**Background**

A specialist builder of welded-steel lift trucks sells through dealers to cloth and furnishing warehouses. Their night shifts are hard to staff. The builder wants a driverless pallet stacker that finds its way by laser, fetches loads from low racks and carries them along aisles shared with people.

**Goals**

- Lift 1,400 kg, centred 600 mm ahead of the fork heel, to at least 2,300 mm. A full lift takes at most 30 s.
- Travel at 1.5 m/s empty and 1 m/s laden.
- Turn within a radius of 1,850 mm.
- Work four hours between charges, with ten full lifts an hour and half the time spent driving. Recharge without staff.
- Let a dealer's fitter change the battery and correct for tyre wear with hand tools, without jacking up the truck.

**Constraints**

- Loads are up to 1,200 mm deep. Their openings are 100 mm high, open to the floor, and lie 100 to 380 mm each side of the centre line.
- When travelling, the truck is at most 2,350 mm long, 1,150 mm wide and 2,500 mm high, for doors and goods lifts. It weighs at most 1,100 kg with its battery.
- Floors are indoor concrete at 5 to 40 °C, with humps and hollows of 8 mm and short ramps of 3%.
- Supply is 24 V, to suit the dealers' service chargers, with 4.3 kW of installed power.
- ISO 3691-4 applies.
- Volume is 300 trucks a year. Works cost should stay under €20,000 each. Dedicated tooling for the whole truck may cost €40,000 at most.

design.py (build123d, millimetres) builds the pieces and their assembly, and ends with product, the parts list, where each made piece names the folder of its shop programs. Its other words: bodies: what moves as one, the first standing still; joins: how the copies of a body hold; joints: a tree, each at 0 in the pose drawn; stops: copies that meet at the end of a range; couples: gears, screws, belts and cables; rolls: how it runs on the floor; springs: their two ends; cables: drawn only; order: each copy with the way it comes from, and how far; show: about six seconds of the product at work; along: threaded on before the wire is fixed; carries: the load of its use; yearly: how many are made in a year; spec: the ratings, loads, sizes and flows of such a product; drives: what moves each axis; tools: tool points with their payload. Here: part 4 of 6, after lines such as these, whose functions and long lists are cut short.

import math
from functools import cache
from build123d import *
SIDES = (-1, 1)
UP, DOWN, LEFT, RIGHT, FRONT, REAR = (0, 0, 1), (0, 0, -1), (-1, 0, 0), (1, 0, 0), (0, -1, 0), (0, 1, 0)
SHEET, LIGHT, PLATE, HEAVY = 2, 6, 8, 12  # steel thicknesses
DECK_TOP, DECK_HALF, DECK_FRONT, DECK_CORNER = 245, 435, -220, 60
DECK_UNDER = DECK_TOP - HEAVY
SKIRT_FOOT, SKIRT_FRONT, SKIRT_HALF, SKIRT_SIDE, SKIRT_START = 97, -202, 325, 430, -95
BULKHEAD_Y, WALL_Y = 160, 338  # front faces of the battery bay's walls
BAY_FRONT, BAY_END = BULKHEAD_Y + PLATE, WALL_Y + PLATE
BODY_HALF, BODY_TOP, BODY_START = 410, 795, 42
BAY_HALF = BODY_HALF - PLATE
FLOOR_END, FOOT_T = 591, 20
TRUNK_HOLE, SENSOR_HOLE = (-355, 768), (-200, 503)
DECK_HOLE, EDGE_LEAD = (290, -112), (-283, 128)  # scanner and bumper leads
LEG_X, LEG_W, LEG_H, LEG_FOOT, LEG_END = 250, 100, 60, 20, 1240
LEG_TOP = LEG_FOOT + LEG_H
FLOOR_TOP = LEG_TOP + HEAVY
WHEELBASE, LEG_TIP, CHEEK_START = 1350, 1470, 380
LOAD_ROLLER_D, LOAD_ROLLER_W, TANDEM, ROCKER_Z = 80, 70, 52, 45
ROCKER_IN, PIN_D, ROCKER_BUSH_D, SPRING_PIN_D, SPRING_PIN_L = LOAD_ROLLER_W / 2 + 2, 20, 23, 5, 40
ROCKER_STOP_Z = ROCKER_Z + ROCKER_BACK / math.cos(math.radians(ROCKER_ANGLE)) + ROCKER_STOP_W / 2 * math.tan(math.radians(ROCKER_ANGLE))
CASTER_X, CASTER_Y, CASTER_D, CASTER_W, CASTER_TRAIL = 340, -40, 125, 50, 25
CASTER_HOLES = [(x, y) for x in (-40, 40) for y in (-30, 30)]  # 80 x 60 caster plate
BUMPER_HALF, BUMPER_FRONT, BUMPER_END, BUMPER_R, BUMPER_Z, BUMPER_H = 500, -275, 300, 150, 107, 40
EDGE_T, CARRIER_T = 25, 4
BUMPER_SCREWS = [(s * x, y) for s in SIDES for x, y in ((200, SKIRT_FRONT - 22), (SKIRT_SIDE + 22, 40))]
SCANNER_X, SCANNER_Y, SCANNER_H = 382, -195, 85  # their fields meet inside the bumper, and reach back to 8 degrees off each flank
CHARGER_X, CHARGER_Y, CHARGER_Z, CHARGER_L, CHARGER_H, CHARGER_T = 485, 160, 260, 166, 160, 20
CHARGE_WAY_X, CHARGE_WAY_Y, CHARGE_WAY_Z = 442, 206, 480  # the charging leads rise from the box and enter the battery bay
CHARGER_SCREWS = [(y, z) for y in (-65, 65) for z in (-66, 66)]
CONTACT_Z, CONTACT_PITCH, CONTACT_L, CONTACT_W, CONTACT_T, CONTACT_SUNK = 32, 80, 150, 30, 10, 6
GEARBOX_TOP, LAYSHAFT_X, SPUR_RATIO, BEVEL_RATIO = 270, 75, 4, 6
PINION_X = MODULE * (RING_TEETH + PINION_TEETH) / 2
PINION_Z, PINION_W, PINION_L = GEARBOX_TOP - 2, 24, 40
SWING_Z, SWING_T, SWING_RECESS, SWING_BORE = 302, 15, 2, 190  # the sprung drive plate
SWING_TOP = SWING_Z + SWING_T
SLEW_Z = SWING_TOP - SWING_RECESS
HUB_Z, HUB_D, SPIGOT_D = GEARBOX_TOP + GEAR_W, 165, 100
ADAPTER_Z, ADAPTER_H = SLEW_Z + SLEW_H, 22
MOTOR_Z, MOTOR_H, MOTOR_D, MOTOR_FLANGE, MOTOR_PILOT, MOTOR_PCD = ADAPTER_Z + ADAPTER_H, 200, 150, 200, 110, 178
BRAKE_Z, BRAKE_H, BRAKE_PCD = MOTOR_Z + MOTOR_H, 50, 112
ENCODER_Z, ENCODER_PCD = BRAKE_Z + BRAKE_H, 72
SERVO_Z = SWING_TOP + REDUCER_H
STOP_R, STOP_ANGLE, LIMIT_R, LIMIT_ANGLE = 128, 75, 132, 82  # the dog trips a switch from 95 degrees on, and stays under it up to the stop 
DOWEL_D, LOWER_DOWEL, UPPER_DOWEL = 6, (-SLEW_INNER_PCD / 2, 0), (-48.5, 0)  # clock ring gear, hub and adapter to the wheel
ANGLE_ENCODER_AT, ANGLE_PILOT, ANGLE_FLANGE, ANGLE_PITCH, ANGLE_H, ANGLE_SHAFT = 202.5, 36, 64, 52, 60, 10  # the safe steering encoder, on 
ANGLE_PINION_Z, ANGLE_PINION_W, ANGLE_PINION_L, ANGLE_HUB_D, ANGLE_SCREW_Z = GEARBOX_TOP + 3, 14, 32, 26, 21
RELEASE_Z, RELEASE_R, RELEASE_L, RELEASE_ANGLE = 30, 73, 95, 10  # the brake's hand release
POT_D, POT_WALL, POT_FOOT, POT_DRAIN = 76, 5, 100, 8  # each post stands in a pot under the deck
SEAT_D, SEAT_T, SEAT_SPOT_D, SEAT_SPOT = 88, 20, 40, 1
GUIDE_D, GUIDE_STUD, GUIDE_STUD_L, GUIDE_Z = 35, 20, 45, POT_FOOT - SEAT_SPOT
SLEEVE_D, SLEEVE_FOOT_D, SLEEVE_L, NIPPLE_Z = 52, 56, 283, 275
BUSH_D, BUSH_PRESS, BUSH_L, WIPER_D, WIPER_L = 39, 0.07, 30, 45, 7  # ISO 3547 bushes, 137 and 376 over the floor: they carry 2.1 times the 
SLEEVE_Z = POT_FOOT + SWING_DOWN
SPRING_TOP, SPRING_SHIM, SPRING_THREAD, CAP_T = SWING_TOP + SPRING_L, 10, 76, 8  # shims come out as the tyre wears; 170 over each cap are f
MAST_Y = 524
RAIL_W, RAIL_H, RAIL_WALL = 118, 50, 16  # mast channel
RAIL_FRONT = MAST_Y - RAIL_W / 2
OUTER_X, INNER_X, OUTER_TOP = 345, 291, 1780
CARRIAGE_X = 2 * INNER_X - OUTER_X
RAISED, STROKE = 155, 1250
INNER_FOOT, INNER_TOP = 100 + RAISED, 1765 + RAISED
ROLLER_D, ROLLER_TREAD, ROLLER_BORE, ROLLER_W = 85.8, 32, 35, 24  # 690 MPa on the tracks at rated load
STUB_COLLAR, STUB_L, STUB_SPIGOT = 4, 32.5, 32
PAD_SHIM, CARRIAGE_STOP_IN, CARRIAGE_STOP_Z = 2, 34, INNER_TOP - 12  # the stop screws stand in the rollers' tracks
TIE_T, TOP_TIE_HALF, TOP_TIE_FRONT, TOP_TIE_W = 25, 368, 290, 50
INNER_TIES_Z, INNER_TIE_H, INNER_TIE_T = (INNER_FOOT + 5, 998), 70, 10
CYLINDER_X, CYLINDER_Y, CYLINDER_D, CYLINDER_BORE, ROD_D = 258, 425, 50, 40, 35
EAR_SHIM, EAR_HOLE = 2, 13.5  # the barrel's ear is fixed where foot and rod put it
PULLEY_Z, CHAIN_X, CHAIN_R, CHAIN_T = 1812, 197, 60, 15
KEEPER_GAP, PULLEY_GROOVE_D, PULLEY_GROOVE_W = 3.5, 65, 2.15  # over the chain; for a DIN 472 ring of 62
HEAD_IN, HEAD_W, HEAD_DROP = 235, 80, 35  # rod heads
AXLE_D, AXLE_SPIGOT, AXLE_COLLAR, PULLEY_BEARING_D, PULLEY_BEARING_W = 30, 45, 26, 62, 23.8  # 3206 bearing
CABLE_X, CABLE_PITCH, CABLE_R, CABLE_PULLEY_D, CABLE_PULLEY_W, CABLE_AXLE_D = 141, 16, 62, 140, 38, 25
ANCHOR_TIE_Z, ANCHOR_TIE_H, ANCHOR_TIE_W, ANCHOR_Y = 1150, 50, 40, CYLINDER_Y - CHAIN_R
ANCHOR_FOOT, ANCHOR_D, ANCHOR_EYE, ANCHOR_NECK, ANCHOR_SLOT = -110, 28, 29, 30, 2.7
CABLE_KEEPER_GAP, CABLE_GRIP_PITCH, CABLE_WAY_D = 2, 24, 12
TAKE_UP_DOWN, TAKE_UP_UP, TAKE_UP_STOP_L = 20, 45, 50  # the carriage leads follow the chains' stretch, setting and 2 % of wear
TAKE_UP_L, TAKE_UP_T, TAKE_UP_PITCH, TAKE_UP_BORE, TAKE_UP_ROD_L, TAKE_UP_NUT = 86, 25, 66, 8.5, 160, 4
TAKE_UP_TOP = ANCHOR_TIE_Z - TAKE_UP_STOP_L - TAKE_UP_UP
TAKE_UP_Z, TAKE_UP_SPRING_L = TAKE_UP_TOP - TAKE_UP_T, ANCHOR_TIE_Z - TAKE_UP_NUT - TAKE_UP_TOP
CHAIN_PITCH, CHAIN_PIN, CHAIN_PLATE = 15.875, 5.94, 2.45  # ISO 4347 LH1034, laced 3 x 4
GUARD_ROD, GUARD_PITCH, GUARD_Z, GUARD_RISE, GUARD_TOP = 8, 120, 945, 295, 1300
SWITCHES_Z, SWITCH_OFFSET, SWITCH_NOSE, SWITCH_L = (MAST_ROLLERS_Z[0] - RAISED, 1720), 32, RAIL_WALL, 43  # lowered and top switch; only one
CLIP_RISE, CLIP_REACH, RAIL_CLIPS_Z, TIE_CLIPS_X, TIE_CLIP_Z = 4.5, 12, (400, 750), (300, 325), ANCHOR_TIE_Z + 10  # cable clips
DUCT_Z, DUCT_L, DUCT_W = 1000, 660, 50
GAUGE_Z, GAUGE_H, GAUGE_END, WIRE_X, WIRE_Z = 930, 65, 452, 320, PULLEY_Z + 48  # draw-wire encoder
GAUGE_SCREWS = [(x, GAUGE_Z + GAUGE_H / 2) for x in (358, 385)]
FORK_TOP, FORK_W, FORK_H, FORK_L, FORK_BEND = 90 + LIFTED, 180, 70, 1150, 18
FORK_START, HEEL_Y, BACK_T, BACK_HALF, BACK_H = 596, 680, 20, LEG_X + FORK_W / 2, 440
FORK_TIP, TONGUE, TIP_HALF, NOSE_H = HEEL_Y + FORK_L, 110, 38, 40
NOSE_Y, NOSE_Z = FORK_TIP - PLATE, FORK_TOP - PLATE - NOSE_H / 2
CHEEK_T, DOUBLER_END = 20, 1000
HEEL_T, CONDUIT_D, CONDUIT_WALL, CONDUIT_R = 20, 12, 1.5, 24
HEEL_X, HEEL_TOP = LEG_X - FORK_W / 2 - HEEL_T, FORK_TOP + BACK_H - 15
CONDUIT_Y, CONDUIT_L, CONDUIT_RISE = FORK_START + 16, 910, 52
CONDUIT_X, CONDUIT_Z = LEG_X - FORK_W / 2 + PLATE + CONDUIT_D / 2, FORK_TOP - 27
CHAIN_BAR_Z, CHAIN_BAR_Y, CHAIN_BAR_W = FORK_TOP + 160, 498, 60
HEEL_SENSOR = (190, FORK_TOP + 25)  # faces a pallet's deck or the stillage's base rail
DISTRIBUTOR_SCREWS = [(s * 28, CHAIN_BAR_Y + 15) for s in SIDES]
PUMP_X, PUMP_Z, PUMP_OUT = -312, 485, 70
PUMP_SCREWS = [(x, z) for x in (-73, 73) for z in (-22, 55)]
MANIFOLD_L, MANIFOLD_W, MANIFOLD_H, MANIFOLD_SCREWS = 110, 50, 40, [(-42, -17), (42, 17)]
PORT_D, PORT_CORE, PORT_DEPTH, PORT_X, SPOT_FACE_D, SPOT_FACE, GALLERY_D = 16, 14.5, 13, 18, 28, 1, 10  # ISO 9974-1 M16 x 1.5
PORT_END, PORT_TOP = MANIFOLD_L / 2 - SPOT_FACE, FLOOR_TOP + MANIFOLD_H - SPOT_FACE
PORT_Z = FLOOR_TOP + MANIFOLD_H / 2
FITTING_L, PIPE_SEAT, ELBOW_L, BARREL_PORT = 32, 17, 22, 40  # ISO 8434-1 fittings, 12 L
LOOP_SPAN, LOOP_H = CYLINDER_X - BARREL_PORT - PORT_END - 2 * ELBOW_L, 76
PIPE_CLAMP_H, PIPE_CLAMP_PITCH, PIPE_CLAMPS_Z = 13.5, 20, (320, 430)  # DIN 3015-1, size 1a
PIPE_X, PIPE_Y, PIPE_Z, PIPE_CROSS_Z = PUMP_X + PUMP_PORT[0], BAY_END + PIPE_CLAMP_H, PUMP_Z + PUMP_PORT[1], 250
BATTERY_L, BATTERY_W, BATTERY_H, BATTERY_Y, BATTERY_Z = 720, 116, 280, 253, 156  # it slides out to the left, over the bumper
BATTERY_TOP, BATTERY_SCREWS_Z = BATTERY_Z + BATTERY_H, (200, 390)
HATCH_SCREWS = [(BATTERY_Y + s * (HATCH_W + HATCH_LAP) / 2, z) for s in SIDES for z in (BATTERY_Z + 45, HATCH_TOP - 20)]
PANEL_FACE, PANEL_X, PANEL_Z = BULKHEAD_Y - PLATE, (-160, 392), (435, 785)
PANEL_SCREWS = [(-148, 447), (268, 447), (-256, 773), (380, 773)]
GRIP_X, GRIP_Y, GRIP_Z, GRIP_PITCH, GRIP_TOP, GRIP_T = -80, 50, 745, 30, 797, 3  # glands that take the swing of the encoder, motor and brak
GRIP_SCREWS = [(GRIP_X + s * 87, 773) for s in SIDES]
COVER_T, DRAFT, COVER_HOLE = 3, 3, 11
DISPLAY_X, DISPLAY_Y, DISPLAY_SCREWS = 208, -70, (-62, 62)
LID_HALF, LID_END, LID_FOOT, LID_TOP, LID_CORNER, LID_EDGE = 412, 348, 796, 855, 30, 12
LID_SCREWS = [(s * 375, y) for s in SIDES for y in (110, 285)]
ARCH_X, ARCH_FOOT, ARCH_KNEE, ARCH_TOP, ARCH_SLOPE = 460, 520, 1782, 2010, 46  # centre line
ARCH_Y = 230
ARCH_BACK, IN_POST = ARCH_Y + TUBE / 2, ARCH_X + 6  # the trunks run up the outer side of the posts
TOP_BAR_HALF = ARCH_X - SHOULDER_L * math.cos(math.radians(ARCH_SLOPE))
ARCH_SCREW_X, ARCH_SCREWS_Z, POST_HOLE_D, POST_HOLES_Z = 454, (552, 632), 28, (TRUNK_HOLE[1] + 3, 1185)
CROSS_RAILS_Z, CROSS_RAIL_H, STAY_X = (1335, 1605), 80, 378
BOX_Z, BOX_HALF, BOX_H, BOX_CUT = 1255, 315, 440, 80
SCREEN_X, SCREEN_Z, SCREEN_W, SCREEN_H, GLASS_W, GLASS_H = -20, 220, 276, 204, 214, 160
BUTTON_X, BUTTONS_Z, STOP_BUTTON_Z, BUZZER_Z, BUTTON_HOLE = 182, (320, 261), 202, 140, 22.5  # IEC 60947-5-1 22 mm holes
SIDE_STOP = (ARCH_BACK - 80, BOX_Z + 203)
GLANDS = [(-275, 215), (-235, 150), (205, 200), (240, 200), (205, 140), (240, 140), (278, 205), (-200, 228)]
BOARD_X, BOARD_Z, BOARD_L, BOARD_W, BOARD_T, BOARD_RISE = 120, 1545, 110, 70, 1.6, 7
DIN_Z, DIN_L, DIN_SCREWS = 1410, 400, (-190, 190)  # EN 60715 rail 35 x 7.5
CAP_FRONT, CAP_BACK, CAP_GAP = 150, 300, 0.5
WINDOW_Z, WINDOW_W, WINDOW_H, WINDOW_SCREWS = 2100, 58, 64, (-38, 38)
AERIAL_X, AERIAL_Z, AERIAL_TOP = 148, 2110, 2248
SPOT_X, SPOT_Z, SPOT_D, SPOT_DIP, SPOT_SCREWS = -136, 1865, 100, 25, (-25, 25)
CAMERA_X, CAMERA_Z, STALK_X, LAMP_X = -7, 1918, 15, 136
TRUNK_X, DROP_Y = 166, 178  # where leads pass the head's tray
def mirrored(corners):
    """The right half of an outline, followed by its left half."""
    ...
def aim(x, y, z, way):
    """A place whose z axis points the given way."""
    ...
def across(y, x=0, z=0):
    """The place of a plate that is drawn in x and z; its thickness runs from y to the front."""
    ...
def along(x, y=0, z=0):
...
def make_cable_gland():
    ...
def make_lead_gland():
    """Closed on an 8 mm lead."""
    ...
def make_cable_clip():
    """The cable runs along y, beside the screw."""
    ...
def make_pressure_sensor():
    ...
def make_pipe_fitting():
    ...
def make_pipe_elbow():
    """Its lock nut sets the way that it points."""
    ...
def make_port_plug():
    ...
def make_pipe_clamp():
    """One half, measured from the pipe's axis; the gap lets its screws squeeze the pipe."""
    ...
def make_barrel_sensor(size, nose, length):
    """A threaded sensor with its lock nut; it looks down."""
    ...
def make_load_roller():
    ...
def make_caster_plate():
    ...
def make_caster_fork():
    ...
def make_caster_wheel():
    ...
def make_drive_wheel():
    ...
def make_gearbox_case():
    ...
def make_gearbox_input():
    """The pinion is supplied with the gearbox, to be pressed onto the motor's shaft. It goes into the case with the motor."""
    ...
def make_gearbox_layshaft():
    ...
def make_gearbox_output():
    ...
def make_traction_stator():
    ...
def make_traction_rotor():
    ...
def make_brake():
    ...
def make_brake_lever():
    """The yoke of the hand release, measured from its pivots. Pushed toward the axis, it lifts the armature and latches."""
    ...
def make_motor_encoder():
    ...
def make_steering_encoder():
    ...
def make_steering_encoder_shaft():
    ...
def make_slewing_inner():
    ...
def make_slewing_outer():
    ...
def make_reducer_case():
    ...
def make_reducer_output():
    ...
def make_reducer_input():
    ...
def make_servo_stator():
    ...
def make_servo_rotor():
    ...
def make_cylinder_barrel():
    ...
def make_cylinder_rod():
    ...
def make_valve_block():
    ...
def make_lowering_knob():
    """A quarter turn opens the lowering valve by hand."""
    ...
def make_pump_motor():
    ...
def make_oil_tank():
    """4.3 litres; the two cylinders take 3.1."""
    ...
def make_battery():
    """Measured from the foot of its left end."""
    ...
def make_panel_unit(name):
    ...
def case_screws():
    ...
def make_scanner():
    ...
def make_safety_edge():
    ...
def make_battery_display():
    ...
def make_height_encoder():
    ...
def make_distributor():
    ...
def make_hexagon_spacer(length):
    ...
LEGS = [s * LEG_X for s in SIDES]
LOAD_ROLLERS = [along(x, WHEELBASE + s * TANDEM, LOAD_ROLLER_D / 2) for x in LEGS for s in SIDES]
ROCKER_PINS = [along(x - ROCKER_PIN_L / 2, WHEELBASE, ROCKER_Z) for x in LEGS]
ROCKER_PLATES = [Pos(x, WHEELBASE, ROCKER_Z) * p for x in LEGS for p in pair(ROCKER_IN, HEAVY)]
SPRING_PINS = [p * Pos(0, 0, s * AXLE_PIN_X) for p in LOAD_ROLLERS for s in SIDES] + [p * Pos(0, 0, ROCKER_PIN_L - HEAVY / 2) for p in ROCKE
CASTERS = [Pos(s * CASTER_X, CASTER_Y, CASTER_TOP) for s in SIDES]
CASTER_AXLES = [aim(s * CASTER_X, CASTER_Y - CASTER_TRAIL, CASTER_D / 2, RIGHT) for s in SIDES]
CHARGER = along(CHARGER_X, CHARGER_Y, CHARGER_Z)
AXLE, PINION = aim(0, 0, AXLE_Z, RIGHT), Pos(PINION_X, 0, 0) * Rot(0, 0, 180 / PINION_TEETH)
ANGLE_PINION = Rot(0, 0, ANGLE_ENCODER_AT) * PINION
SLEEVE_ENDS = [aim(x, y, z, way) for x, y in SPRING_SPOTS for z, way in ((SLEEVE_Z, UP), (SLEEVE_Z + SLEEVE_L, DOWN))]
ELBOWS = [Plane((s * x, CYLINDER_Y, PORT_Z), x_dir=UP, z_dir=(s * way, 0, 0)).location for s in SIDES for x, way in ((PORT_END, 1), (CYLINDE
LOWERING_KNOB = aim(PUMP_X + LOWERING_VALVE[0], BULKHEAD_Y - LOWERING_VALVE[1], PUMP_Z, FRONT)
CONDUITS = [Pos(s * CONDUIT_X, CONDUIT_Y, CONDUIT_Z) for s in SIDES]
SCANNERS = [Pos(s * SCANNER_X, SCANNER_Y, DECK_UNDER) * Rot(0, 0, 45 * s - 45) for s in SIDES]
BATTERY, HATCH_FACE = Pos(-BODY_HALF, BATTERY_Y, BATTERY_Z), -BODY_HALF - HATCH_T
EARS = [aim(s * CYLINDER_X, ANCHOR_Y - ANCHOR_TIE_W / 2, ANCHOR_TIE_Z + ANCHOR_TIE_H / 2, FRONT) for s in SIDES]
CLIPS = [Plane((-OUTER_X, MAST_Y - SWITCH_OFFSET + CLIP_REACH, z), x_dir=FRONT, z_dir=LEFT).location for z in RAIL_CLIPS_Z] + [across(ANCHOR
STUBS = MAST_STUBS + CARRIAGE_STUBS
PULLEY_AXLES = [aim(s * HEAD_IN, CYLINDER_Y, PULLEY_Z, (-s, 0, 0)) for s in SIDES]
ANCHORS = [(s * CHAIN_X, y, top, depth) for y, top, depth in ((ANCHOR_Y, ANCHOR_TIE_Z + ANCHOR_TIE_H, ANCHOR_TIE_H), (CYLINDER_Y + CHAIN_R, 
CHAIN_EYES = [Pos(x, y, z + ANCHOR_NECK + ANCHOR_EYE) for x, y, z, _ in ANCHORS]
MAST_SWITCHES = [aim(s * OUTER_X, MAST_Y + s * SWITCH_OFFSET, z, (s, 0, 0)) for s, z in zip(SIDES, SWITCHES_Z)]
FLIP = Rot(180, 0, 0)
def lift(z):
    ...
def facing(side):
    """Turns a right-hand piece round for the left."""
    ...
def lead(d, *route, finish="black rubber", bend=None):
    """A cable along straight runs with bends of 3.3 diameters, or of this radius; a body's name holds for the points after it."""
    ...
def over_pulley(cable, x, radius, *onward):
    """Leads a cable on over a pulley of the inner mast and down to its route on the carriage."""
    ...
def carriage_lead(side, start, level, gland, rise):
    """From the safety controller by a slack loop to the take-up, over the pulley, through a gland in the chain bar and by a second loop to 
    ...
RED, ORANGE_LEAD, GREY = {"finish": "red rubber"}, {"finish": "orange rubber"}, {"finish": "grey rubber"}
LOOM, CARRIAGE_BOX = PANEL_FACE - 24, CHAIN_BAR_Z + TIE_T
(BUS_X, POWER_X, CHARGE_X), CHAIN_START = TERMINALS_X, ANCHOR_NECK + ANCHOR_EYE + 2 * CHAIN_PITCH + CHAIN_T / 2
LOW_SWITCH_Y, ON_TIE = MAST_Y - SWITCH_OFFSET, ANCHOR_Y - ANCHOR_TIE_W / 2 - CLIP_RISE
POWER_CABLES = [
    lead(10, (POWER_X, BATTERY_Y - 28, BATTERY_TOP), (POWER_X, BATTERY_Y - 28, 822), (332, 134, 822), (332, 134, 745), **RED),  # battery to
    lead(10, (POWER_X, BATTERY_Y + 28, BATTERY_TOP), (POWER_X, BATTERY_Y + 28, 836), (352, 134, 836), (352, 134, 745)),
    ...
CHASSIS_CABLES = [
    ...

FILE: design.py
    lead(5, (PORT_X, CYLINDER_Y, PORT_TOP + 57), (PORT_X, CYLINDER_Y, PIPE_CROSS_Z + 9), (SENSOR_HOLE[0], 378, PIPE_CROSS_Z + 9), *[(x, y, SENSOR_HOLE[1]) for x, y in ((SENSOR_HOLE[0], 365), (SENSOR_HOLE[0], 141), (-130, 141))], **GREY),  # pressure sensor, tied along the pipe
    lead(4, tuple(ON_HOOD_TOP.origin), tuple(ON_HOOD_TOP.from_local_coords((0, 0, -165))), (DISPLAY_X, 72, 640), (76, 72, 640), (76, 72, 548), (76, 94, 548), **GREY),  # battery gauge; it is unplugged to take the hood off
    *[lead(5, (s * 365, SCANNER_Y + 30, 215), (s * 365, DECK_HOLE[1], 215), (s * DECK_HOLE[0], DECK_HOLE[1], 215), (s * DECK_HOLE[0], DECK_HOLE[1], 430), *[(x, y, 430) for x, y in way], (*way[-1], 460), **GREY)
      for s, way in ((-1, [(-150, 30), (-150, 136), (44, 136)]), (1, [(290, 40), (200, 122), (88, 122)]))],  # scanners
    lead(4, (EDGE_LEAD[0], BUMPER_FRONT + EDGE_T, EDGE_LEAD[1]), (EDGE_LEAD[0] - 2, -116, EDGE_LEAD[1]), (EDGE_LEAD[0] - 2, -116, 418), (-145, 28, 418), (-145, 118, 418), (44, 118, 418), (44, 118, 460), **GREY),  # safety edge
    lead(4, "drive plate", (*STEER_LIMITS[0], SWING_TOP + 28), (*STEER_LIMITS[0], 400), (-140, STEER_LIMITS[0][1], 400), "chassis", (-140, 110, 400), (70, 110, 400), (70, 110, 460), **GREY),  # steering switches
    lead(4, "drive plate", (*STEER_LIMITS[1], SWING_TOP + 28), (*STEER_LIMITS[1], 400), "chassis", (70, 136, 410), (70, 136, 460), **GREY),
    lead(12, (75, 106, 560), *[(x, y, TRUNK_HOLE[1]) for x, y in ((75, 106), (TRUNK_HOLE[0] - 3.5, 106), (TRUNK_HOLE[0] - 3.5, ARCH_Y - 3.5), (-IN_POST, ARCH_Y - 3.5))], (-IN_POST, ARCH_Y - 3.5, POST_HOLES_Z[1] + 2), (*GLANDS[0], POST_HOLES_Z[1] + 2), (*GLANDS[0], DIN_Z), (-175, GLANDS[0][1], DIN_Z)),  # trunk to the control box
]
MAST_CABLES = [
    *[over_pulley({"d": CHAIN_T, "finish": "blackened steel", "through": [["chassis", [s * CHAIN_X, ANCHOR_Y, ANCHORS[0][2] + CHAIN_START], list(UP)]]}, s * CHAIN_X, CHAIN_R, *[(s * CHAIN_X, CYLINDER_Y + CHAIN_R, CARRIAGE_BOX + CHAIN_START + z) for z in (CHAIN_PITCH, 0)]) for s in SIDES],
    lead(1, (WIRE_X, CYLINDER_Y, GAUGE_Z + GAUGE_H + 14), "inner mast", (WIRE_X, CYLINDER_Y, WIRE_Z - 3), finish="steel"),  # draw wire
    lead(6, (425, 428, GAUGE_Z + 3.5), (425, 428, 885), (TIE_CLIPS_X[1], ON_TIE, 885), (TIE_CLIPS_X[1], ON_TIE, 1208), (*GLANDS[3], 1208), (*GLANDS[3], 1335), (25, 180, 1335), (25, 180, DIN_Z - 48)),  # height encoder to the safety controller
    lead(6, (OUTER_X + SWITCH_L - SWITCH_NOSE, MAST_Y + SWITCH_OFFSET, SWITCHES_Z[1]), (398, MAST_Y + SWITCH_OFFSET, SWITCHES_Z[1]), (386, MAST_Y + SWITCH_OFFSET, DUCT_Z + DUCT_L + 15), (386, MAST_Y + SWITCH_OFFSET, 905), (386, 400, 905), (TIE_CLIPS_X[0], ON_TIE, 905), (TIE_CLIPS_X[0], ON_TIE, 1190), (*GLANDS[5], 1190), (*GLANDS[5], 1335), (28, 161, 1335), (28, 161, DIN_Z - 48)),  # top switch, likewise
    lead(6, (SWITCH_NOSE - SWITCH_L - OUTER_X, LOW_SWITCH_Y, SWITCHES_Z[0]), (-402, LOW_SWITCH_Y, SWITCHES_Z[0]), *[(-OUTER_X - CLIP_RISE, LOW_SWITCH_Y, z) for z in (330, 950)], (-362, 320, 950), (-362, 320, 1212), (GLANDS[1][0], 260, 1212), (*GLANDS[1], 1212), (*GLANDS[1], 1345), (-150, 200, 1345), (-150, 200, DIN_Z - 25)),  # lowered switch
    carriage_lead(1, (20, 200), 1315, GLANDS[2], 80), carriage_lead(-1, (0, 165), 1300, GLANDS[4], 66),
    *[lead(5, "carriage", (12 * s, CHAIN_BAR_Y + 24, CARRIAGE_BOX + 26), (12 * s, 572, CARRIAGE_BOX + 26), (s * HEEL_SENSOR[0], 572, CARRIAGE_BOX - 20), (s * HEEL_SENSOR[0], 572, HEEL_SENSOR[1]), (s * HEEL_SENSOR[0], HEEL_Y - 46, HEEL_SENSOR[1])) for s in SIDES],  # heel sensors
    *[lead(5, "carriage", (5 * s, CHAIN_BAR_Y + 24, CARRIAGE_BOX + 12), (5 * s, 586, CARRIAGE_BOX + 12), (s * CONDUIT_X, 586, CARRIAGE_BOX - 30), (s * CONDUIT_X, CONDUIT_Y, FORK_TOP + 60), (s * CONDUIT_X, CONDUIT_Y, CONDUIT_Z), (s * CONDUIT_X, CONDUIT_Y + CONDUIT_L + 20, CONDUIT_Z), (s * LEG_X, NOSE_Y - 120, NOSE_Z), (s * LEG_X, NOSE_Y + PLATE - 45.5, NOSE_Z), bend=CONDUIT_R) for s in SIDES],  # tip sensors
]
DOOR_LEVELS = [BOX_Z + z for z in (*BUTTONS_Z, STOP_BUTTON_Z, BUZZER_Z)]
BOX_CABLES = [
    lead(5, (-150, 210, DIN_Z + 25), (-150, 210, 1485), **GREY),  # computer supply
    *[lead(d, (a, 205, DIN_Z), (b, 205, DIN_Z), **GREY) for d, a, b in ((10, -65, -50), (5, 40, 55.5), (5, 100.5, 116))],  # along the rail
    lead(8, (-80, 222, DIN_Z - 25), (-80, 222, 1345), (135, 222, 1345), (135, 222, DIN_Z - 25), **GREY),  # supply of the head terminals
    lead(5, (70, 190, DIN_Z + 48), (70, 190, 1495), (-15, 190, 1495), **GREY),  # Ethernet
    lead(5, (25, 221, DIN_Z + 48), (25, 221, BOARD_Z), (BOARD_X - BOARD_L / 2, 221, BOARD_Z), **GREY),  # supply and bus of the board
    lead(6, (BOARD_X + 10, 221, BOARD_Z - BOARD_W / 2), (BOARD_X + 10, 221, DIN_Z + 25), **GREY),  # its outputs
    lead(8, "door", (BUTTON_X, 129, DOOR_LEVELS[0]), (BUTTON_X, 157, DOOR_LEVELS[0]), (236, 157, DOOR_LEVELS[0]), (236, 157, 1490), "chassis", (280, 199, 1490), (280, 199, 1590), (226, 199, 1590), (226, 199, DIN_Z + 15), (196, 199, DIN_Z + 15), **GREY),  # door loom with its slack loop
    lead(5, "door", (BUTTON_X, 129, DOOR_LEVELS[2]), (BUTTON_X, 147, DOOR_LEVELS[2]), (252, 147, DOOR_LEVELS[2]), (252, 147, 1606), "chassis", (252, 181, 1606), (28, 180, 1606), (28, 180, DIN_Z + 48), **GREY),  # both channels of the door's stop button, to the safety controller
    lead(4, "door", (BUTTON_X, 129, DOOR_LEVELS[1]), (BUTTON_X, 144, DOOR_LEVELS[1]), (218, 144, DOOR_LEVELS[1]), (218, 144, 1628), "chassis", (218, 197, 1628), (-217, 197, 1628), (-217, 197, DIN_Z + 16), (-175, 197, DIN_Z + 16), **RED),  # the key's battery-side contact, to the box terminals
    lead(6, "door", (BUTTON_X, 118, DOOR_LEVELS[0] - 11), (BUTTON_X, 118, DOOR_LEVELS[1] + 11), **GREY),  # from the door loom on to the key's second contact
    lead(5, "door", (BUTTON_X - 11, 112, DOOR_LEVELS[1]), (SCREEN_X + 121, 112, DOOR_LEVELS[1]), **GREY),  # and to the screen
    lead(4, "door", (BUTTON_X, 115, DOOR_LEVELS[3]), (BUTTON_X, 135, DOOR_LEVELS[3]), (222, 135, DOOR_LEVELS[3]), (222, 135, 1472), "chassis", (258, 182, 1472), (258, 182, DOOR_LEVELS[3]), (220, 195, DOOR_LEVELS[3]), (196, 195, DOOR_LEVELS[3]), **GREY),  # buzzer
    *[lead(4, (s * (BOX_HALF - 40), *SIDE_STOP), (s * 250, *SIDE_STOP), (s * 215, 166, 1474), (x, 166, 1474), (x, 166, DIN_Z + 48), **GREY) for s, x in ((-1, -35), (1, 0))],  # side stop buttons
    lead(12, (196, GLANDS[6][1] + 10, DIN_Z), (*GLANDS[6], DIN_Z), (*GLANDS[6], 1160), (IN_POST, ARCH_Y, POST_HOLES_Z[1] + 1), (IN_POST, ARCH_Y, ARCH_KNEE + 2), (TOP_BAR_HALF, ARCH_Y, ARCH_TOP - 5), (TRUNK_X, ARCH_Y, ARCH_TOP - 5), (TRUNK_X, ARCH_Y, 2086), (50, ARCH_Y, 2086)),  # trunk to the head
]
HEAD_CABLES = [
    lead(6, (-50, ARCH_Y, 2082), (-95, ARCH_Y, 2082), (-95, ARCH_Y, 2140), (-53, ARCH_Y, 2140), **GREY),  # lidar
    lead(4, (50, 210, 2072), (92, 210, 2072), (92, CAP_FRONT + SHEET + 8, WINDOW_Z), (45, CAP_FRONT + SHEET + 8, WINDOW_Z), **GREY),  # status display
    lead(4, (-50, 212, 2055), (-100, 212, 2055), (SPOT_X, DROP_Y, 2055), (SPOT_X, DROP_Y, 1965), (SPOT_X, 222, 1945), (SPOT_X, 222, 1913)),  # blue spot
    lead(4, (CAMERA_X, ARCH_Y - 30, 2052), (CAMERA_X, DROP_Y, 2052), (CAMERA_X, DROP_Y, 1980), (CAMERA_X - 10, 222, 1960), (CAMERA_X - 10, 222, CAMERA_Z + 21)),  # camera
    lead(4, (50, 212, 2055), (100, 212, 2055), (LAMP_X, DROP_Y, 2055), (LAMP_X, DROP_Y, 1970), (LAMP_X, ARCH_Y - 26, 1970)),  # green lamp
    *[lead(3, (s * 50, 241, 2065), (s * 100, 241, 2065), (s * AERIAL_X, 270, AERIAL_Z), (s * AERIAL_X, CAP_BACK - 10, AERIAL_Z)) for s in SIDES],  # aerials
]
CABLES = POWER_CABLES + CHASSIS_CABLES + MAST_CABLES + BOX_CABLES + HEAD_CABLES


if __name__ == "__main__":
    assembly = Compound(children=[
        lift(DECK_UNDER) * make_deck(),  # Deck-1
        *[Pos(x, y, POT_FOOT) * make_guide_pot() for x, y in SPRING_SPOTS],  # Guide pot
        *[Pos(x, y, POT_FOOT - SEAT_T) * make_guide_seat() for x, y in SPRING_SPOTS],  # Guide seat
        across(BAY_FRONT) * make_bulkhead(),  # Bulkhead-1
        lift(LEG_TOP) * make_floor(),  # Floor-1
        across(BAY_END) * make_rear_wall(),  # Rear wall-1
        along(-BODY_HALF) * make_left_side_plate(),  # Left side plate-1
        along(BAY_HALF) * make_right_side_plate(),  # Right side plate-1
        Pos(0, BATTERY_Y, BATTERY_Z) * make_battery_tray(),  # Battery tray-1
        *[p * make_mast_gusset() for p in pair(OUTER_X - HEAVY, HEAVY)],  # Mast gusset
        Pos(0, SKIRT_FRONT, SKIRT_FOOT) * make_front_skirt(),  # Front skirt-1
        *[p * make_side_skirt() for p in pair(SKIRT_SIDE - LIGHT, LIGHT)],  # Side skirt
        *[Pos(x, y, BUMPER_Z - PLATE) * Rot(0, 0, math.copysign(90, x) * (y > 0)) * make_bumper_tab() for x, y in BUMPER_SCREWS],  # Bumper tab
        *[p * lift(HEAVY) * make_caster_post() for p in CASTERS],  # Caster post
        *[p * make_caster_seat() for p in CASTERS],  # Caster seat
        *[across(LEG_END, x, LEG_FOOT + LEG_H / 2) * make_leg() for x in LEGS],  # Leg
        across(RAIL_FRONT + RAIL_W) * make_leg_tie(),  # Leg tie-1
        *[Pos(0, RAIL_FRONT + RAIL_W - FOOT_T / 2, 0) * facing(s) * across(FOOT_T / 2) * make_mast_foot() for s in SIDES],  # Mast foot
        *[Pos(x, 0, 0) * p * make_leg_cheek() for x in LEGS for p in pair(LEG_W / 2, HEAVY)],  # Leg cheek
        *[across(LEG_TIP - 8, x, LEG_FOOT + 20) * make_leg_nose() for x in LEGS],  # Leg nose
        *[Pos(x, WHEELBASE, ROCKER_STOP_Z) * make_rocker_stop() for x in LEGS],  # Rocker stop
        *[on_hood_side(s, DECK_TOP).location * lift(-COVER_T - LIGHT) * make_hood_strap() for s in SIDES],  # Hood strap
        *[Pos(x, y, LID_TOP - COVER_T) * facing(x / abs(x)) * make_lid_bracket() for x, y in LID_SCREWS],  # Lid bracket
        *[Pos(0, ARCH_BACK + HEAVY / 2, 0) * facing(s) * across(HEAVY / 2) * make_arch_lug() for s in SIDES],  # Arch lug
        Pos(CHARGER_X, CHARGER_Y, CHARGER_Z) * make_charger_box(),  # Charger box-1
        Pos(CHARGER_X, CHARGER_Y, CHARGER_Z + CHARGER_H / 2) * make_charger_cap(),  # Charger cap-1
        *[Pos(s * OUTER_X, MAST_Y, FLOOR_TOP) * Rot(0, 0, s * 90) * make_outer_rail() for s in SIDES],  # Outer rail
        lift(OUTER_TOP - TIE_T) * make_outer_top_tie(),  # Outer top tie-1
        Pos(0, ANCHOR_Y, ANCHOR_TIE_Z) * make_anchor_tie(),  # Anchor tie-1
        *[lift(ANCHOR_TIE_Z) * p * make_anchor_arm() for p in pair(OUTER_X - HEAVY, HEAVY)],  # Anchor arm
        *[lift(z) * Rot(0, 90 - 90 * s, 0) * make_arch_stay() for s in SIDES for z in CROSS_RAILS_Z],  # Arch stay
        *[Pos(k * GUARD_PITCH, ANCHOR_Y - (ANCHOR_TIE_W + GUARD_ROD) / 2, GUARD_Z - GUARD_ROD) * make_guard_upright() for k in range(-2, 3)],  # Guard upright
        *[aim(-2 * GUARD_PITCH - GUARD_ROD, ANCHOR_Y - (ANCHOR_TIE_W + 3 * GUARD_ROD) / 2, GUARD_Z + k * GUARD_RISE, RIGHT) * make_guard_bar() for k in range(2)],  # Guard bar
        Pos(OUTER_X + DUCT_W / 2, MAST_Y + SWITCH_OFFSET, DUCT_Z) * make_cable_duct(),  # Cable duct-1
        across(RAIL_FRONT) * make_gauge_bracket(),  # Gauge bracket-1

        lift(BUMPER_Z) * make_bumper_tray(),  # Bumper tray-1
        lift(BUMPER_Z) * make_bumper_carrier(),  # Bumper carrier-1
        lift(BUMPER_Z) * make_safety_edge(),  # Safety edge-1
        *[Pos(x, y, BUMPER_Z + LIGHT) * make_cap_screw(8, 16) for x, y in BUMPER_SCREWS],  # Bumper screw
        *[p * make_scanner() for p in SCANNERS],  # Scanner
        *[p * q * make_button_screw(4, 6) for p in SCANNERS for q in case_screws()],  # Scanner case screw
        *[Pos(x, y, DECK_TOP) * make_button_screw(5, 20) for x, y in SCANNER_HOLES],  # Scanner screw
        aim(EDGE_LEAD[0], SKIRT_FRONT, EDGE_LEAD[1], FRONT) * make_grommet(10, LIGHT, 5),  # Skirt grommet-1
        *[Pos(x, y, DECK_TOP) * make_grommet(24, HEAVY, 19) for x, y in mirrored([DECK_HOLE])],  # Deck grommet
        aim(TRUNK_HOLE[0], BULKHEAD_Y, TRUNK_HOLE[1], FRONT) * make_grommet(36, PLATE, 24),  # Trunk grommet-1
        aim(-BODY_HALF, ARCH_Y, TRUNK_HOLE[1], LEFT) * make_grommet(36, PLATE, 24),  # Trunk grommet-2
        *[aim(SENSOR_HOLE[0], y, SENSOR_HOLE[1], way) * make_grommet(12, PLATE, 6) for y, way in ((BULKHEAD_Y, FRONT), (BAY_END, REAR))],  # Sensor grommet
        *[Pos(x, y, ANCHOR_TIE_Z) * make_sleeve(10, CABLE_WAY_D + 0.1, ANCHOR_TIE_H) for x, y in CABLE_WAYS],  # Cable sleeve
        Pos(*TAKE_UP, TAKE_UP_Z) * make_take_up_slider(),  # Take-up slider-1
        *[Pos(x, y, TAKE_UP_TOP) * make_take_up_spring() for x, y in TAKE_UP_RODS],  # Take-up spring
        *[aim(x, y, TAKE_UP_Z - TAKE_UP_DOWN, DOWN) * make_cap_screw(8, TAKE_UP_ROD_L) for x, y in TAKE_UP_RODS],  # Take-up rod
        *[Pos(x, y, ANCHOR_TIE_Z - TAKE_UP_NUT) * make_nut(8, 13, TAKE_UP_NUT) for x, y in TAKE_UP_RODS],  # Take-up nut
        aim(*TAKE_UP, ANCHOR_TIE_Z, DOWN) * make_hexagon_spacer(TAKE_UP_STOP_L),  # Take-up stop-1
        *[p * make_lead_gland() for p in [aim(x, y, TAKE_UP_Z, DOWN) for x, y in CABLE_WAYS] + [Pos(x, y, CARRIAGE_BOX) for x, y in CARRIAGE_WAYS]],  # Lead gland
        aim(BODY_HALF, CHARGE_WAY_Y, CHARGE_WAY_Z, RIGHT) * make_grommet(36, PLATE, 28),  # Side grommet-1
        Pos(CHARGE_WAY_X, CHARGE_WAY_Y, CHARGER_Z + CHARGER_H / 2 + 4) * make_grommet(36, 4, 28),  # Cap grommet-1
        CHARGER * make_charger_plate(),  # Charger plate-1
        *[CHARGER * Pos(0, s * CONTACT_Z, CHARGER_T - CONTACT_SUNK) * make_contact_bar() for s in SIDES],  # Contact bar
        *[CHARGER * Pos(u, v, 0) * make_sleeve(8.4, 12, CHARGER_T - CONTACT_SUNK) for u, v in CONTACT_SCREWS],  # Contact sleeve
        *[CHARGER * Pos(u, v, -1.6) * make_sleeve(8.4, 16, 1.6) for u, v in CONTACT_SCREWS],  # Contact washer
        *[CHARGER * Pos(u, v, -1.6) * FLIP * make_cap_screw(8, 25) for u, v in CONTACT_SCREWS],  # Contact screw
        *[CHARGER * Pos(u, v, CHARGER_T - 5) * make_cap_screw(4, 20) for u, v in CHARGER_SCREWS],  # Charger screw

        *[p * make_caster_plate() for p in CASTERS],  # Caster plate
        *[p * make_caster_fork() for p in CASTERS],  # Caster fork
        *[p * Pos(x, y, -6) * FLIP * make_cap_screw(8, 16) for p in CASTERS for x, y in CASTER_HOLES],  # Caster screw
        *[p * make_caster_wheel() for p in CASTER_AXLES],  # Caster wheel
        *[p * lift(-CASTER_W / 2 - 2) * make_sleeve(12.1, 20, CASTER_W + 4) for p in CASTER_AXLES],  # Caster tube
        *[p * lift(-CASTER_W / 2 - 6) * FLIP * make_cap_screw(12, 80) for p in CASTER_AXLES],  # Caster axle
        *[p * lift(CASTER_W / 2 + 6) * make_locking_nut(12) for p in CASTER_AXLES],  # Caster nut
        *[p * make_rocker_plate() for p in ROCKER_PLATES],  # Rocker plate
        *[p * make_sleeve(PIN_D, ROCKER_BUSH_D, HEAVY) for p in ROCKER_PLATES],  # Rocker bush
        *[p * make_roller_axle() for p in LOAD_ROLLERS],  # Roller axle
        *[p * lift(z) * make_sleeve(20.1, 28, 2) for p in LOAD_ROLLERS for z in (-ROCKER_IN, LOAD_ROLLER_W / 2)],  # Roller shim
        *[p * make_load_roller() for p in LOAD_ROLLERS],  # Load roller
        *[p * lift(14 - LOAD_ROLLER_W / 2) * make_sleeve(20.2, 26, LOAD_ROLLER_W - 28) for p in LOAD_ROLLERS],  # Roller spacer
        *[p * lift(z) * make_sleeve(20, 28.6, 14) for p in LOAD_ROLLERS for z in (-LOAD_ROLLER_W / 2, LOAD_ROLLER_W / 2 - 14)],  # Roller bearing inner
        *[p * lift(z) * make_sleeve(28.7, 47, 14) for p in LOAD_ROLLERS for z in (-LOAD_ROLLER_W / 2, LOAD_ROLLER_W / 2 - 14)],  # Roller bearing outer
        *[p * make_rocker_pin() for p in ROCKER_PINS],  # Rocker pin
        *[Pos(p.position) * lift(-SPRING_PIN_L / 2) * make_dowel(SPRING_PIN_D, SPRING_PIN_L) for p in SPRING_PINS],  # Spring pin

        lift(SWING_Z) * make_drive_plate(),  # Drive plate-1
        *[Pos(x, y, SLEEVE_Z) * make_guide_sleeve() for x, y in SPRING_SPOTS],  # Guide sleeve
        *[p * lift(WIPER_L) * make_sleeve(GUIDE_D, BUSH_D + BUSH_PRESS, BUSH_L) for p in SLEEVE_ENDS],  # Guide bush
        *[p * make_wiper() for p in SLEEVE_ENDS],  # Guide wiper
        *[aim(x, y - SLEEVE_FOOT_D / 2, NIPPLE_Z, FRONT) * make_grease_nipple() for x, y in SPRING_SPOTS],  # Grease nipple
        *[Pos(x, y, GUIDE_Z) * make_guide_post() for x, y in SPRING_SPOTS],  # Guide post
        *[aim(x, y, POT_FOOT - SEAT_T, DOWN) * make_sleeve(21, 37, 3) for x, y in SPRING_SPOTS],  # Guide washer
        *[aim(x, y, POT_FOOT - SEAT_T - 3, DOWN) * make_nut(GUIDE_STUD, 30, 18) for x, y in SPRING_SPOTS],  # Guide nut
        *[Pos(x, y, SWING_TOP) * make_drive_spring() for x, y in SPRING_SPOTS],  # Drive spring

        *[Pos(x, y, SPRING_TOP - SPRING_SHIM) * make_sleeve(13, 30, SPRING_SHIM) for x, y in SPRING_SPOTS],  # Spring shim
        *[Pos(x, y, SPRING_TOP) * make_spring_cap() for x, y in SPRING_SPOTS],  # Spring cap
        *[Pos(x, y, SPRING_TOP + CAP_T) * make_spring_screw() for x, y in SPRING_SPOTS],  # Spring screw
        lift(SLEW_Z) * make_slewing_outer(),  # Slewing outer ring-1
        lift(SLEW_Z) * make_slewing_inner(),  # Slewing inner ring-1
        *[Pos(x, y, ADAPTER_Z - 9) * make_cap_screw(8, 30) for x, y in SLEW_OUTER],  # Slewing screw
        *[aim(x, y, SWING_Z, DOWN) * make_cap_screw(8, 12) for x, y in STEER_STOPS],  # Steering stop
        *[Pos(x, y, SWING_TOP) * make_barrel_sensor(12, SWING_T + 2, 45) for x, y in STEER_LIMITS],  # Steering switch
        make_gearbox_case(),  # Gearbox case-1
        make_gearbox_input(),  # Gearbox input-1
        Pos(LAYSHAFT_X, 0, 0) * make_gearbox_layshaft(),  # Gearbox layshaft-1
        AXLE * make_gearbox_output(),  # Gearbox output-1
        AXLE * make_drive_wheel(),  # Drive wheel-1
        *[AXLE * Pos(u, v, -6) * FLIP * make_cap_screw(10, 25) for u, v in WHEEL_SCREWS],  # Wheel screw
        lift(GEARBOX_TOP) * make_ring_gear(),  # Ring gear-1
        Pos(-STOP_R, 0, HUB_Z) * make_cap_screw(8, 16),  # Steering dog-1
        lift(HUB_Z) * make_steering_hub(),  # Steering hub-1
        Pos(*LOWER_DOWEL, GEARBOX_TOP - 10) * make_dowel(DOWEL_D, 40),  # Gear dowel-1
        Pos(*UPPER_DOWEL, SLEW_Z + 2) * make_dowel(DOWEL_D, 24),  # Hub dowel-1
        lift(ADAPTER_Z) * make_motor_adapter(),  # Motor adapter-1
        *[Pos(x, y, MOTOR_Z - 9) * make_cap_screw(8, 100) for x, y in SLEW_INNER],  # Hub screw
        lift(MOTOR_Z) * make_traction_stator(),  # Traction stator-1
        lift(MOTOR_Z) * make_traction_rotor(),  # Traction rotor-1
        *[Pos(x, y, MOTOR_Z + 12) * make_cap_screw(8, 25) for x, y in MOTOR_SCREWS],  # Motor screw
        lift(BRAKE_Z) * make_brake(),  # Brake-1
        lift(BRAKE_Z + RELEASE_Z) * make_brake_lever(),  # Brake lever-1
        *[Pos(x, y, ENCODER_Z) * make_cap_screw(6, 60) for x, y in BRAKE_SCREWS],  # Brake screw
        lift(ENCODER_Z) * make_motor_encoder(),  # Motor encoder-1
        *[Pos(x, y, ENCODER_Z + 2) * make_cap_screw(4, 10) for x, y in ENCODER_SCREWS],  # Encoder screw
        Pos(PINION_X, 0, SWING_TOP) * make_reducer_case(),  # Reducer case-1
        PINION * lift(SWING_TOP) * make_reducer_output(),  # Reducer output-1
        Pos(PINION_X, 0, SWING_TOP) * make_reducer_input(),  # Reducer input-1
        *[Pos(PINION_X + x, y, SWING_TOP + 10) * make_cap_screw(6, 20) for x, y in REDUCER_SCREWS],  # Reducer screw
        PINION * lift(PINION_Z + 5) * make_key(),  # Key-1
        PINION * lift(PINION_Z) * make_steering_pinion(),  # Steering pinion-1
        PINION * lift(PINION_Z - 4) * make_pinion_washer(),  # Pinion washer-1
        PINION * lift(PINION_Z - 4) * FLIP * make_cap_screw(6, 16),  # Pinion screw-1
        Pos(PINION_X, 0, SERVO_Z) * make_servo_stator(),  # Servo stator-1
        Pos(PINION_X, 0, SERVO_Z) * make_servo_rotor(),  # Servo rotor-1
        *[Pos(PINION_X + x, y, SERVO_Z + 7) * make_cap_screw(5, 16) for x, y in SERVO_SCREWS],  # Servo screw
        ON_ANGLE_ENCODER * lift(SWING_TOP) * make_steering_encoder(),  # Steering encoder-1
        ANGLE_PINION * lift(SWING_TOP) * make_steering_encoder_shaft(),  # Steering encoder shaft-1
        *[Pos(x, y, SWING_TOP + 6) * make_cap_screw(5, 16) for x, y in ANGLE_HOLES],  # Steering encoder screw
        ANGLE_PINION * lift(ANGLE_PINION_Z) * make_encoder_pinion(),  # Encoder pinion-1
        ANGLE_PINION * aim(ANGLE_SHAFT / 2 - 1 + 8, 0, ANGLE_PINION_Z + ANGLE_SCREW_Z, RIGHT) * make_set_screw(5, 8),  # Encoder set screw-1

        across(BULKHEAD_Y) * make_power_panel(),  # Power panel-1
        *[aim(x, PANEL_FACE, z, FRONT) * make_cap_screw(6, 16) for x, z in PANEL_SCREWS],  # Panel screw
        on_panel("Traction controller") * make_panel_unit("Traction controller"),  # Traction controller-1
        on_panel("Pump controller") * make_panel_unit("Pump controller"),  # Pump controller-1
        on_panel("Chassis terminals") * make_panel_unit("Chassis terminals"),  # Chassis terminals-1
        on_panel("Steering drive") * make_panel_unit("Steering drive"),  # Steering drive-1
        on_panel("Converter") * make_panel_unit("Converter"),  # Converter-1
        on_panel("Negative bar") * make_panel_unit("Negative bar"),  # Negative bar-1
        on_panel("Speed monitor") * make_panel_unit("Speed monitor"),  # Speed monitor-1
        on_panel("Contactor") * make_panel_unit("Contactor"),  # Contactor-1
        on_panel("Second contactor") * make_panel_unit("Second contactor"),  # Second contactor-1
        on_panel("Precharge relay") * make_panel_unit("Precharge relay"),  # Precharge relay-1
        on_panel("Main fuse") * make_panel_unit("Main fuse"),  # Main fuse-1
        on_panel("Branch fuses") * make_panel_unit("Branch fuses"),  # Branch fuses-1
        on_panel("Battery plug") * make_panel_unit("Battery plug"),  # Battery plug-1
        *[aim(x, PANEL_FACE - 5, z, FRONT) * make_cap_screw(5, 12) for x, z in UNIT_HOLES],  # Unit screw
        make_grip_bracket(),  # Grip bracket-1
        *[aim(x, PANEL_FACE - GRIP_T, z, FRONT) * make_cap_screw(5, 10) for x, z in GRIP_SCREWS],  # Grip screw
        *[across(GRIP_Y, x, z) * make_cable_gland() for x, z in GRIP_GLANDS],  # Motor gland
        *[across(GRIP_Y + GRIP_T, x, z) * FLIP * make_nut(20, 24, 5) for x, z in GRIP_GLANDS],  # Motor gland nut
        BATTERY * make_battery(),  # Battery-1
        along(HATCH_FACE) * make_battery_hatch(),  # Battery hatch-1
        *[aim(HATCH_FACE, BATTERY_Y, z, LEFT) * make_button_screw(8, 16) for z in BATTERY_SCREWS_Z],  # Battery screw
        *[aim(HATCH_FACE, y, z, LEFT) * make_button_screw(6, 12) for y, z in HATCH_SCREWS],  # Hatch screw
        Pos(PUMP_X, BULKHEAD_Y, PUMP_Z) * make_valve_block(),  # Valve block-1
        Pos(PUMP_X, BULKHEAD_Y - PUMP_OUT, PUMP_Z) * make_pump_motor(),  # Pump motor-1
        Pos(PUMP_X, BULKHEAD_Y - PUMP_OUT, PUMP_Z) * make_oil_tank(),  # Oil tank-1
        LOWERING_KNOB * make_lowering_knob(),  # Lowering knob-1
        *[aim(PUMP_X + x, BULKHEAD_Y - 6, PUMP_Z + z, FRONT) * make_cap_screw(8, 16) for x, z in PUMP_SCREWS],  # Pump screw
        Pos(0, CYLINDER_Y, FLOOR_TOP) * make_manifold(),  # Manifold-1
        *[Pos(x, CYLINDER_Y + y, FLOOR_TOP + MANIFOLD_H) * make_cap_screw(6, 50) for x, y in MANIFOLD_SCREWS],  # Manifold screw
        *[p * make_pipe_elbow() for p in ELBOWS],  # Pipe elbow
        *[p * make_pipe_fitting() for p in (aim(PIPE_X, BULKHEAD_Y, PIPE_Z, REAR), Pos(-PORT_X, CYLINDER_Y, PORT_TOP))],  # Pipe fitting
        make_supply_pipe(),  # Supply pipe-1
        *[Pos(s * (PORT_END + ELBOW_L + LOOP_SPAN / 2), CYLINDER_Y, PORT_Z + PIPE_SEAT) * make_cylinder_pipe() for s in SIDES],  # Cylinder pipe
        *[across(PIPE_Y, PIPE_X, z) * half * make_pipe_clamp() for half in (Location(), FLIP) for z in PIPE_CLAMPS_Z],  # Pipe clamp
        *[aim(x, PIPE_Y + PIPE_CLAMP_H, z, REAR) * make_cap_screw(6, 35) for x, z in PIPE_CLAMP_SCREWS],  # Pipe clamp screw
        *[aim(s * (CYLINDER_X + BARREL_PORT), CYLINDER_Y, PORT_Z, (s, 0, 0)) * make_port_plug() for s in SIDES],  # Port plug
        Pos(PORT_X, CYLINDER_Y, PORT_TOP) * make_pressure_sensor(),  # Pressure sensor-1
        *[Pos(s * CYLINDER_X, CYLINDER_Y, FLOOR_TOP) * make_cylinder_barrel() for s in SIDES],  # Cylinder barrel
        *[Pos(s * CYLINDER_X, CYLINDER_Y, FLOOR_TOP + RAISED) * make_cylinder_rod() for s in SIDES],  # Cylinder rod
        *[p * lift(-ANCHOR_TIE_W - EAR_SHIM) * make_sleeve(8.4, 24, EAR_SHIM) for p in EARS],  # Cylinder shim
        *[p * make_sleeve(8.4, 21, 4) for p in EARS],  # Cylinder washer
        *[p * lift(4) * make_cap_screw(8, 55) for p in EARS],  # Cylinder screw

        *[Pos(s * INNER_X, MAST_Y, INNER_FOOT) * Rot(0, 0, s * 90) * make_inner_rail() for s in SIDES],  # Inner rail
        *[Pos(0, RAIL_FRONT, z) * make_inner_tie() for z in INNER_TIES_Z],  # Inner tie
        Pos(0, CYLINDER_Y, INNER_TOP - TIE_T) * make_inner_top_tie(),  # Inner top tie-1
        *[along(s * CHAIN_X - HEAVY / 2, CYLINDER_Y, PULLEY_Z) * make_chain_keeper() for s in SIDES],  # Chain keeper
        along(CABLE_X - TIE_T / 2, CYLINDER_Y, PULLEY_Z) * make_cable_keeper(),  # Cable keeper-1
        *[Pos(s * HEAD_IN, CYLINDER_Y, PULLEY_Z) * facing(s) * make_rod_head() for s in SIDES],  # Rod head
        *[aim(s * CYLINDER_X, CYLINDER_Y - 37.45, PULLEY_Z - HEAD_DROP + 8, FRONT) * make_set_screw(8, 25) for s in SIDES],  # Rod screw
        *[p * make_roller_stub() for p in STUBS],  # Roller stub
        *[p * lift(STUB_COLLAR) * make_sleeve(ROLLER_BORE, 50, ROLLER_W) for p in STUBS],  # Mast roller inner
        *[p * lift(STUB_COLLAR) * make_sleeve(50.1, ROLLER_D, ROLLER_TREAD) for p in STUBS],  # Mast roller outer
        *[p * lift(STUB_COLLAR + ROLLER_W + 0.05) * make_circlip(33, 43, 1.5) for p in STUBS],  # Roller circlip
        *[p * lift(STUB_L) * make_sleeve(12.2, 24, PAD_SHIM) for p in STUBS],  # Pad shim
        *[p * lift(STUB_L + PAD_SHIM) * make_side_pad() for p in STUBS],  # Side pad
        *[aim(s * (INNER_X - CARRIAGE_STOP_IN), RAIL_FRONT + RAIL_W, CARRIAGE_STOP_Z, REAR) * make_cap_screw(8, 20) for s in SIDES],  # Carriage stop
        PULLEY_AXLES[0] * make_left_axle(),  # Left axle-1
        PULLEY_AXLES[1] * make_right_axle(),  # Right axle-1
        *[aim(s * INNER_X, CYLINDER_Y, PULLEY_Z, (s, 0, 0)) * make_cap_screw(10, 30) for s in SIDES],  # Axle screw
        *[p * lift(AXLE_COLLAR) * make_sleeve(AXLE_D, 42, PULLEY_BEARING_W) for p in PULLEY_AXLES],  # Pulley bearing inner
        *[p * lift(AXLE_COLLAR) * make_sleeve(42.1, PULLEY_BEARING_D, PULLEY_BEARING_W) for p in PULLEY_AXLES],  # Pulley bearing outer
        *[p * lift(AXLE_COLLAR + PULLEY_BEARING_W / 2) * make_chain_pulley() for p in PULLEY_AXLES],  # Chain pulley
        *[p * lift(AXLE_COLLAR + PULLEY_BEARING_W + 0.05) * make_circlip(28.6, 38, 1.5) for p in PULLEY_AXLES],  # Pulley circlip
        *[p * lift(AXLE_COLLAR + PULLEY_BEARING_W + 0.05) * make_circlip(54, PULLEY_GROOVE_D, 2) for p in PULLEY_AXLES],  # Bore circlip
        aim(CABLE_X, CYLINDER_Y, PULLEY_Z, LEFT) * make_cable_pulley(),  # Cable pulley-1
        aim(CABLE_X - CABLE_PULLEY_W / 2 - 0.25, CYLINDER_Y, PULLEY_Z, LEFT) * make_circlip(23.9, 32, 1.2),  # Cable pulley circlip-1
        *[Pos(x, y, z + ANCHOR_NECK) * make_chain_anchor() for x, y, z, _ in ANCHORS],  # Chain anchor
        *[Pos(x, y, z - depth - 14.8) * make_nut(16, 24, 14.8) for x, y, z, depth in ANCHORS],  # Anchor nut
        *[Pos(x, y, z) * make_nut(16, 24, 8) for x, y, z, _ in ANCHORS],  # Anchor lock nut
        *[p * make_chain_end() for p in CHAIN_EYES],  # Chain end
        *[p * aim(-ANCHOR_D / 2, 0, 0, RIGHT) * make_chain_pin() for p in CHAIN_EYES],  # Chain pin
        *[p * along(ANCHOR_D / 2 + 0.32) * make_chain_clip() for p in CHAIN_EYES],  # Chain clip
        *[p * make_barrel_sensor(12, SWITCH_NOSE, SWITCH_L) for p in MAST_SWITCHES],  # Mast switch
        *[p * make_cable_clip() for p in CLIPS],  # Cable clip
        *[p * lift(1.5) * make_cap_screw(5, 10) for p in CLIPS],  # Clip screw
        Pos(0, RAIL_FRONT - LIGHT, 0) * make_height_encoder(),  # Height encoder-1
        *[aim(x, RAIL_FRONT, z, REAR) * make_cap_screw(5, 16) for x, z in GAUGE_SCREWS],  # Gauge screw
        aim(WIRE_X + 2, CYLINDER_Y, WIRE_Z, RIGHT) * make_cap_screw(6, 40),  # Wire screw-1
        aim(INNER_X, CYLINDER_Y, WIRE_Z, RIGHT) * make_nut(6, 10, 5.2),  # Wire nut-1

        *[p * make_carriage_cheek() for p in pair(CARRIAGE_X - CHEEK_T, CHEEK_T)],  # Carriage cheek
        Pos(0, CHAIN_BAR_Y, CHAIN_BAR_Z) * make_chain_bar(),  # Chain bar-1
        across(HEEL_Y) * make_carriage_plate(),  # Carriage plate-1
        *[p * make_heel_plate() for p in pair(HEEL_X, HEEL_T)],  # Heel plate
        *[p * make_outer_heel_plate() for p in pair(BACK_HALF, HEEL_T)],  # Outer heel plate
        *[p * make_fork_doubler() for p in pair(LEG_X + FORK_W / 2 - PLATE - HEAVY, HEAVY)],  # Fork doubler
        *[Pos(x, 0, FORK_TOP) * make_fork() for x in LEGS],  # Fork
        *[Pos(x, FORK_TIP, NOSE_Z) * make_fork_nose() for x in LEGS],  # Fork nose
        *[p * make_fork_conduit() for p in CONDUITS],  # Fork conduit
        *[p * end * make_conduit_bush() for end in (lift(CONDUIT_RISE), aim(0, CONDUIT_L, 0, REAR)) for p in CONDUITS],  # Fork grommet
        *[aim(x, NOSE_Y, NOSE_Z, FRONT) * make_barrel_sensor(18, PLATE - 0.5, 45) for x in LEGS],  # Tip sensor
        *[aim(x, HEEL_Y - BACK_T, z, FRONT) * make_barrel_sensor(18, BACK_T - 1, 45) for x, z in mirrored([HEEL_SENSOR])[::-1]],  # Heel sensor
        Pos(0, CHAIN_BAR_Y, CHAIN_BAR_Z + TIE_T) * make_distributor(),  # Distributor-1
        *[Pos(x, y, CHAIN_BAR_Z + TIE_T + 5) * make_cap_screw(5, 12) for x, y in DISTRIBUTOR_SCREWS],  # Distributor screw

        make_hood(),  # Hood-1
        ON_HOOD_TOP.location * make_battery_display(),  # Battery display-1
        *[ON_HOOD_TOP.location * Pos(x, 0, -COVER_T) * FLIP * make_button_screw(4, 8) for x in DISPLAY_SCREWS],  # Display screw
        make_lid(),  # Lid-1
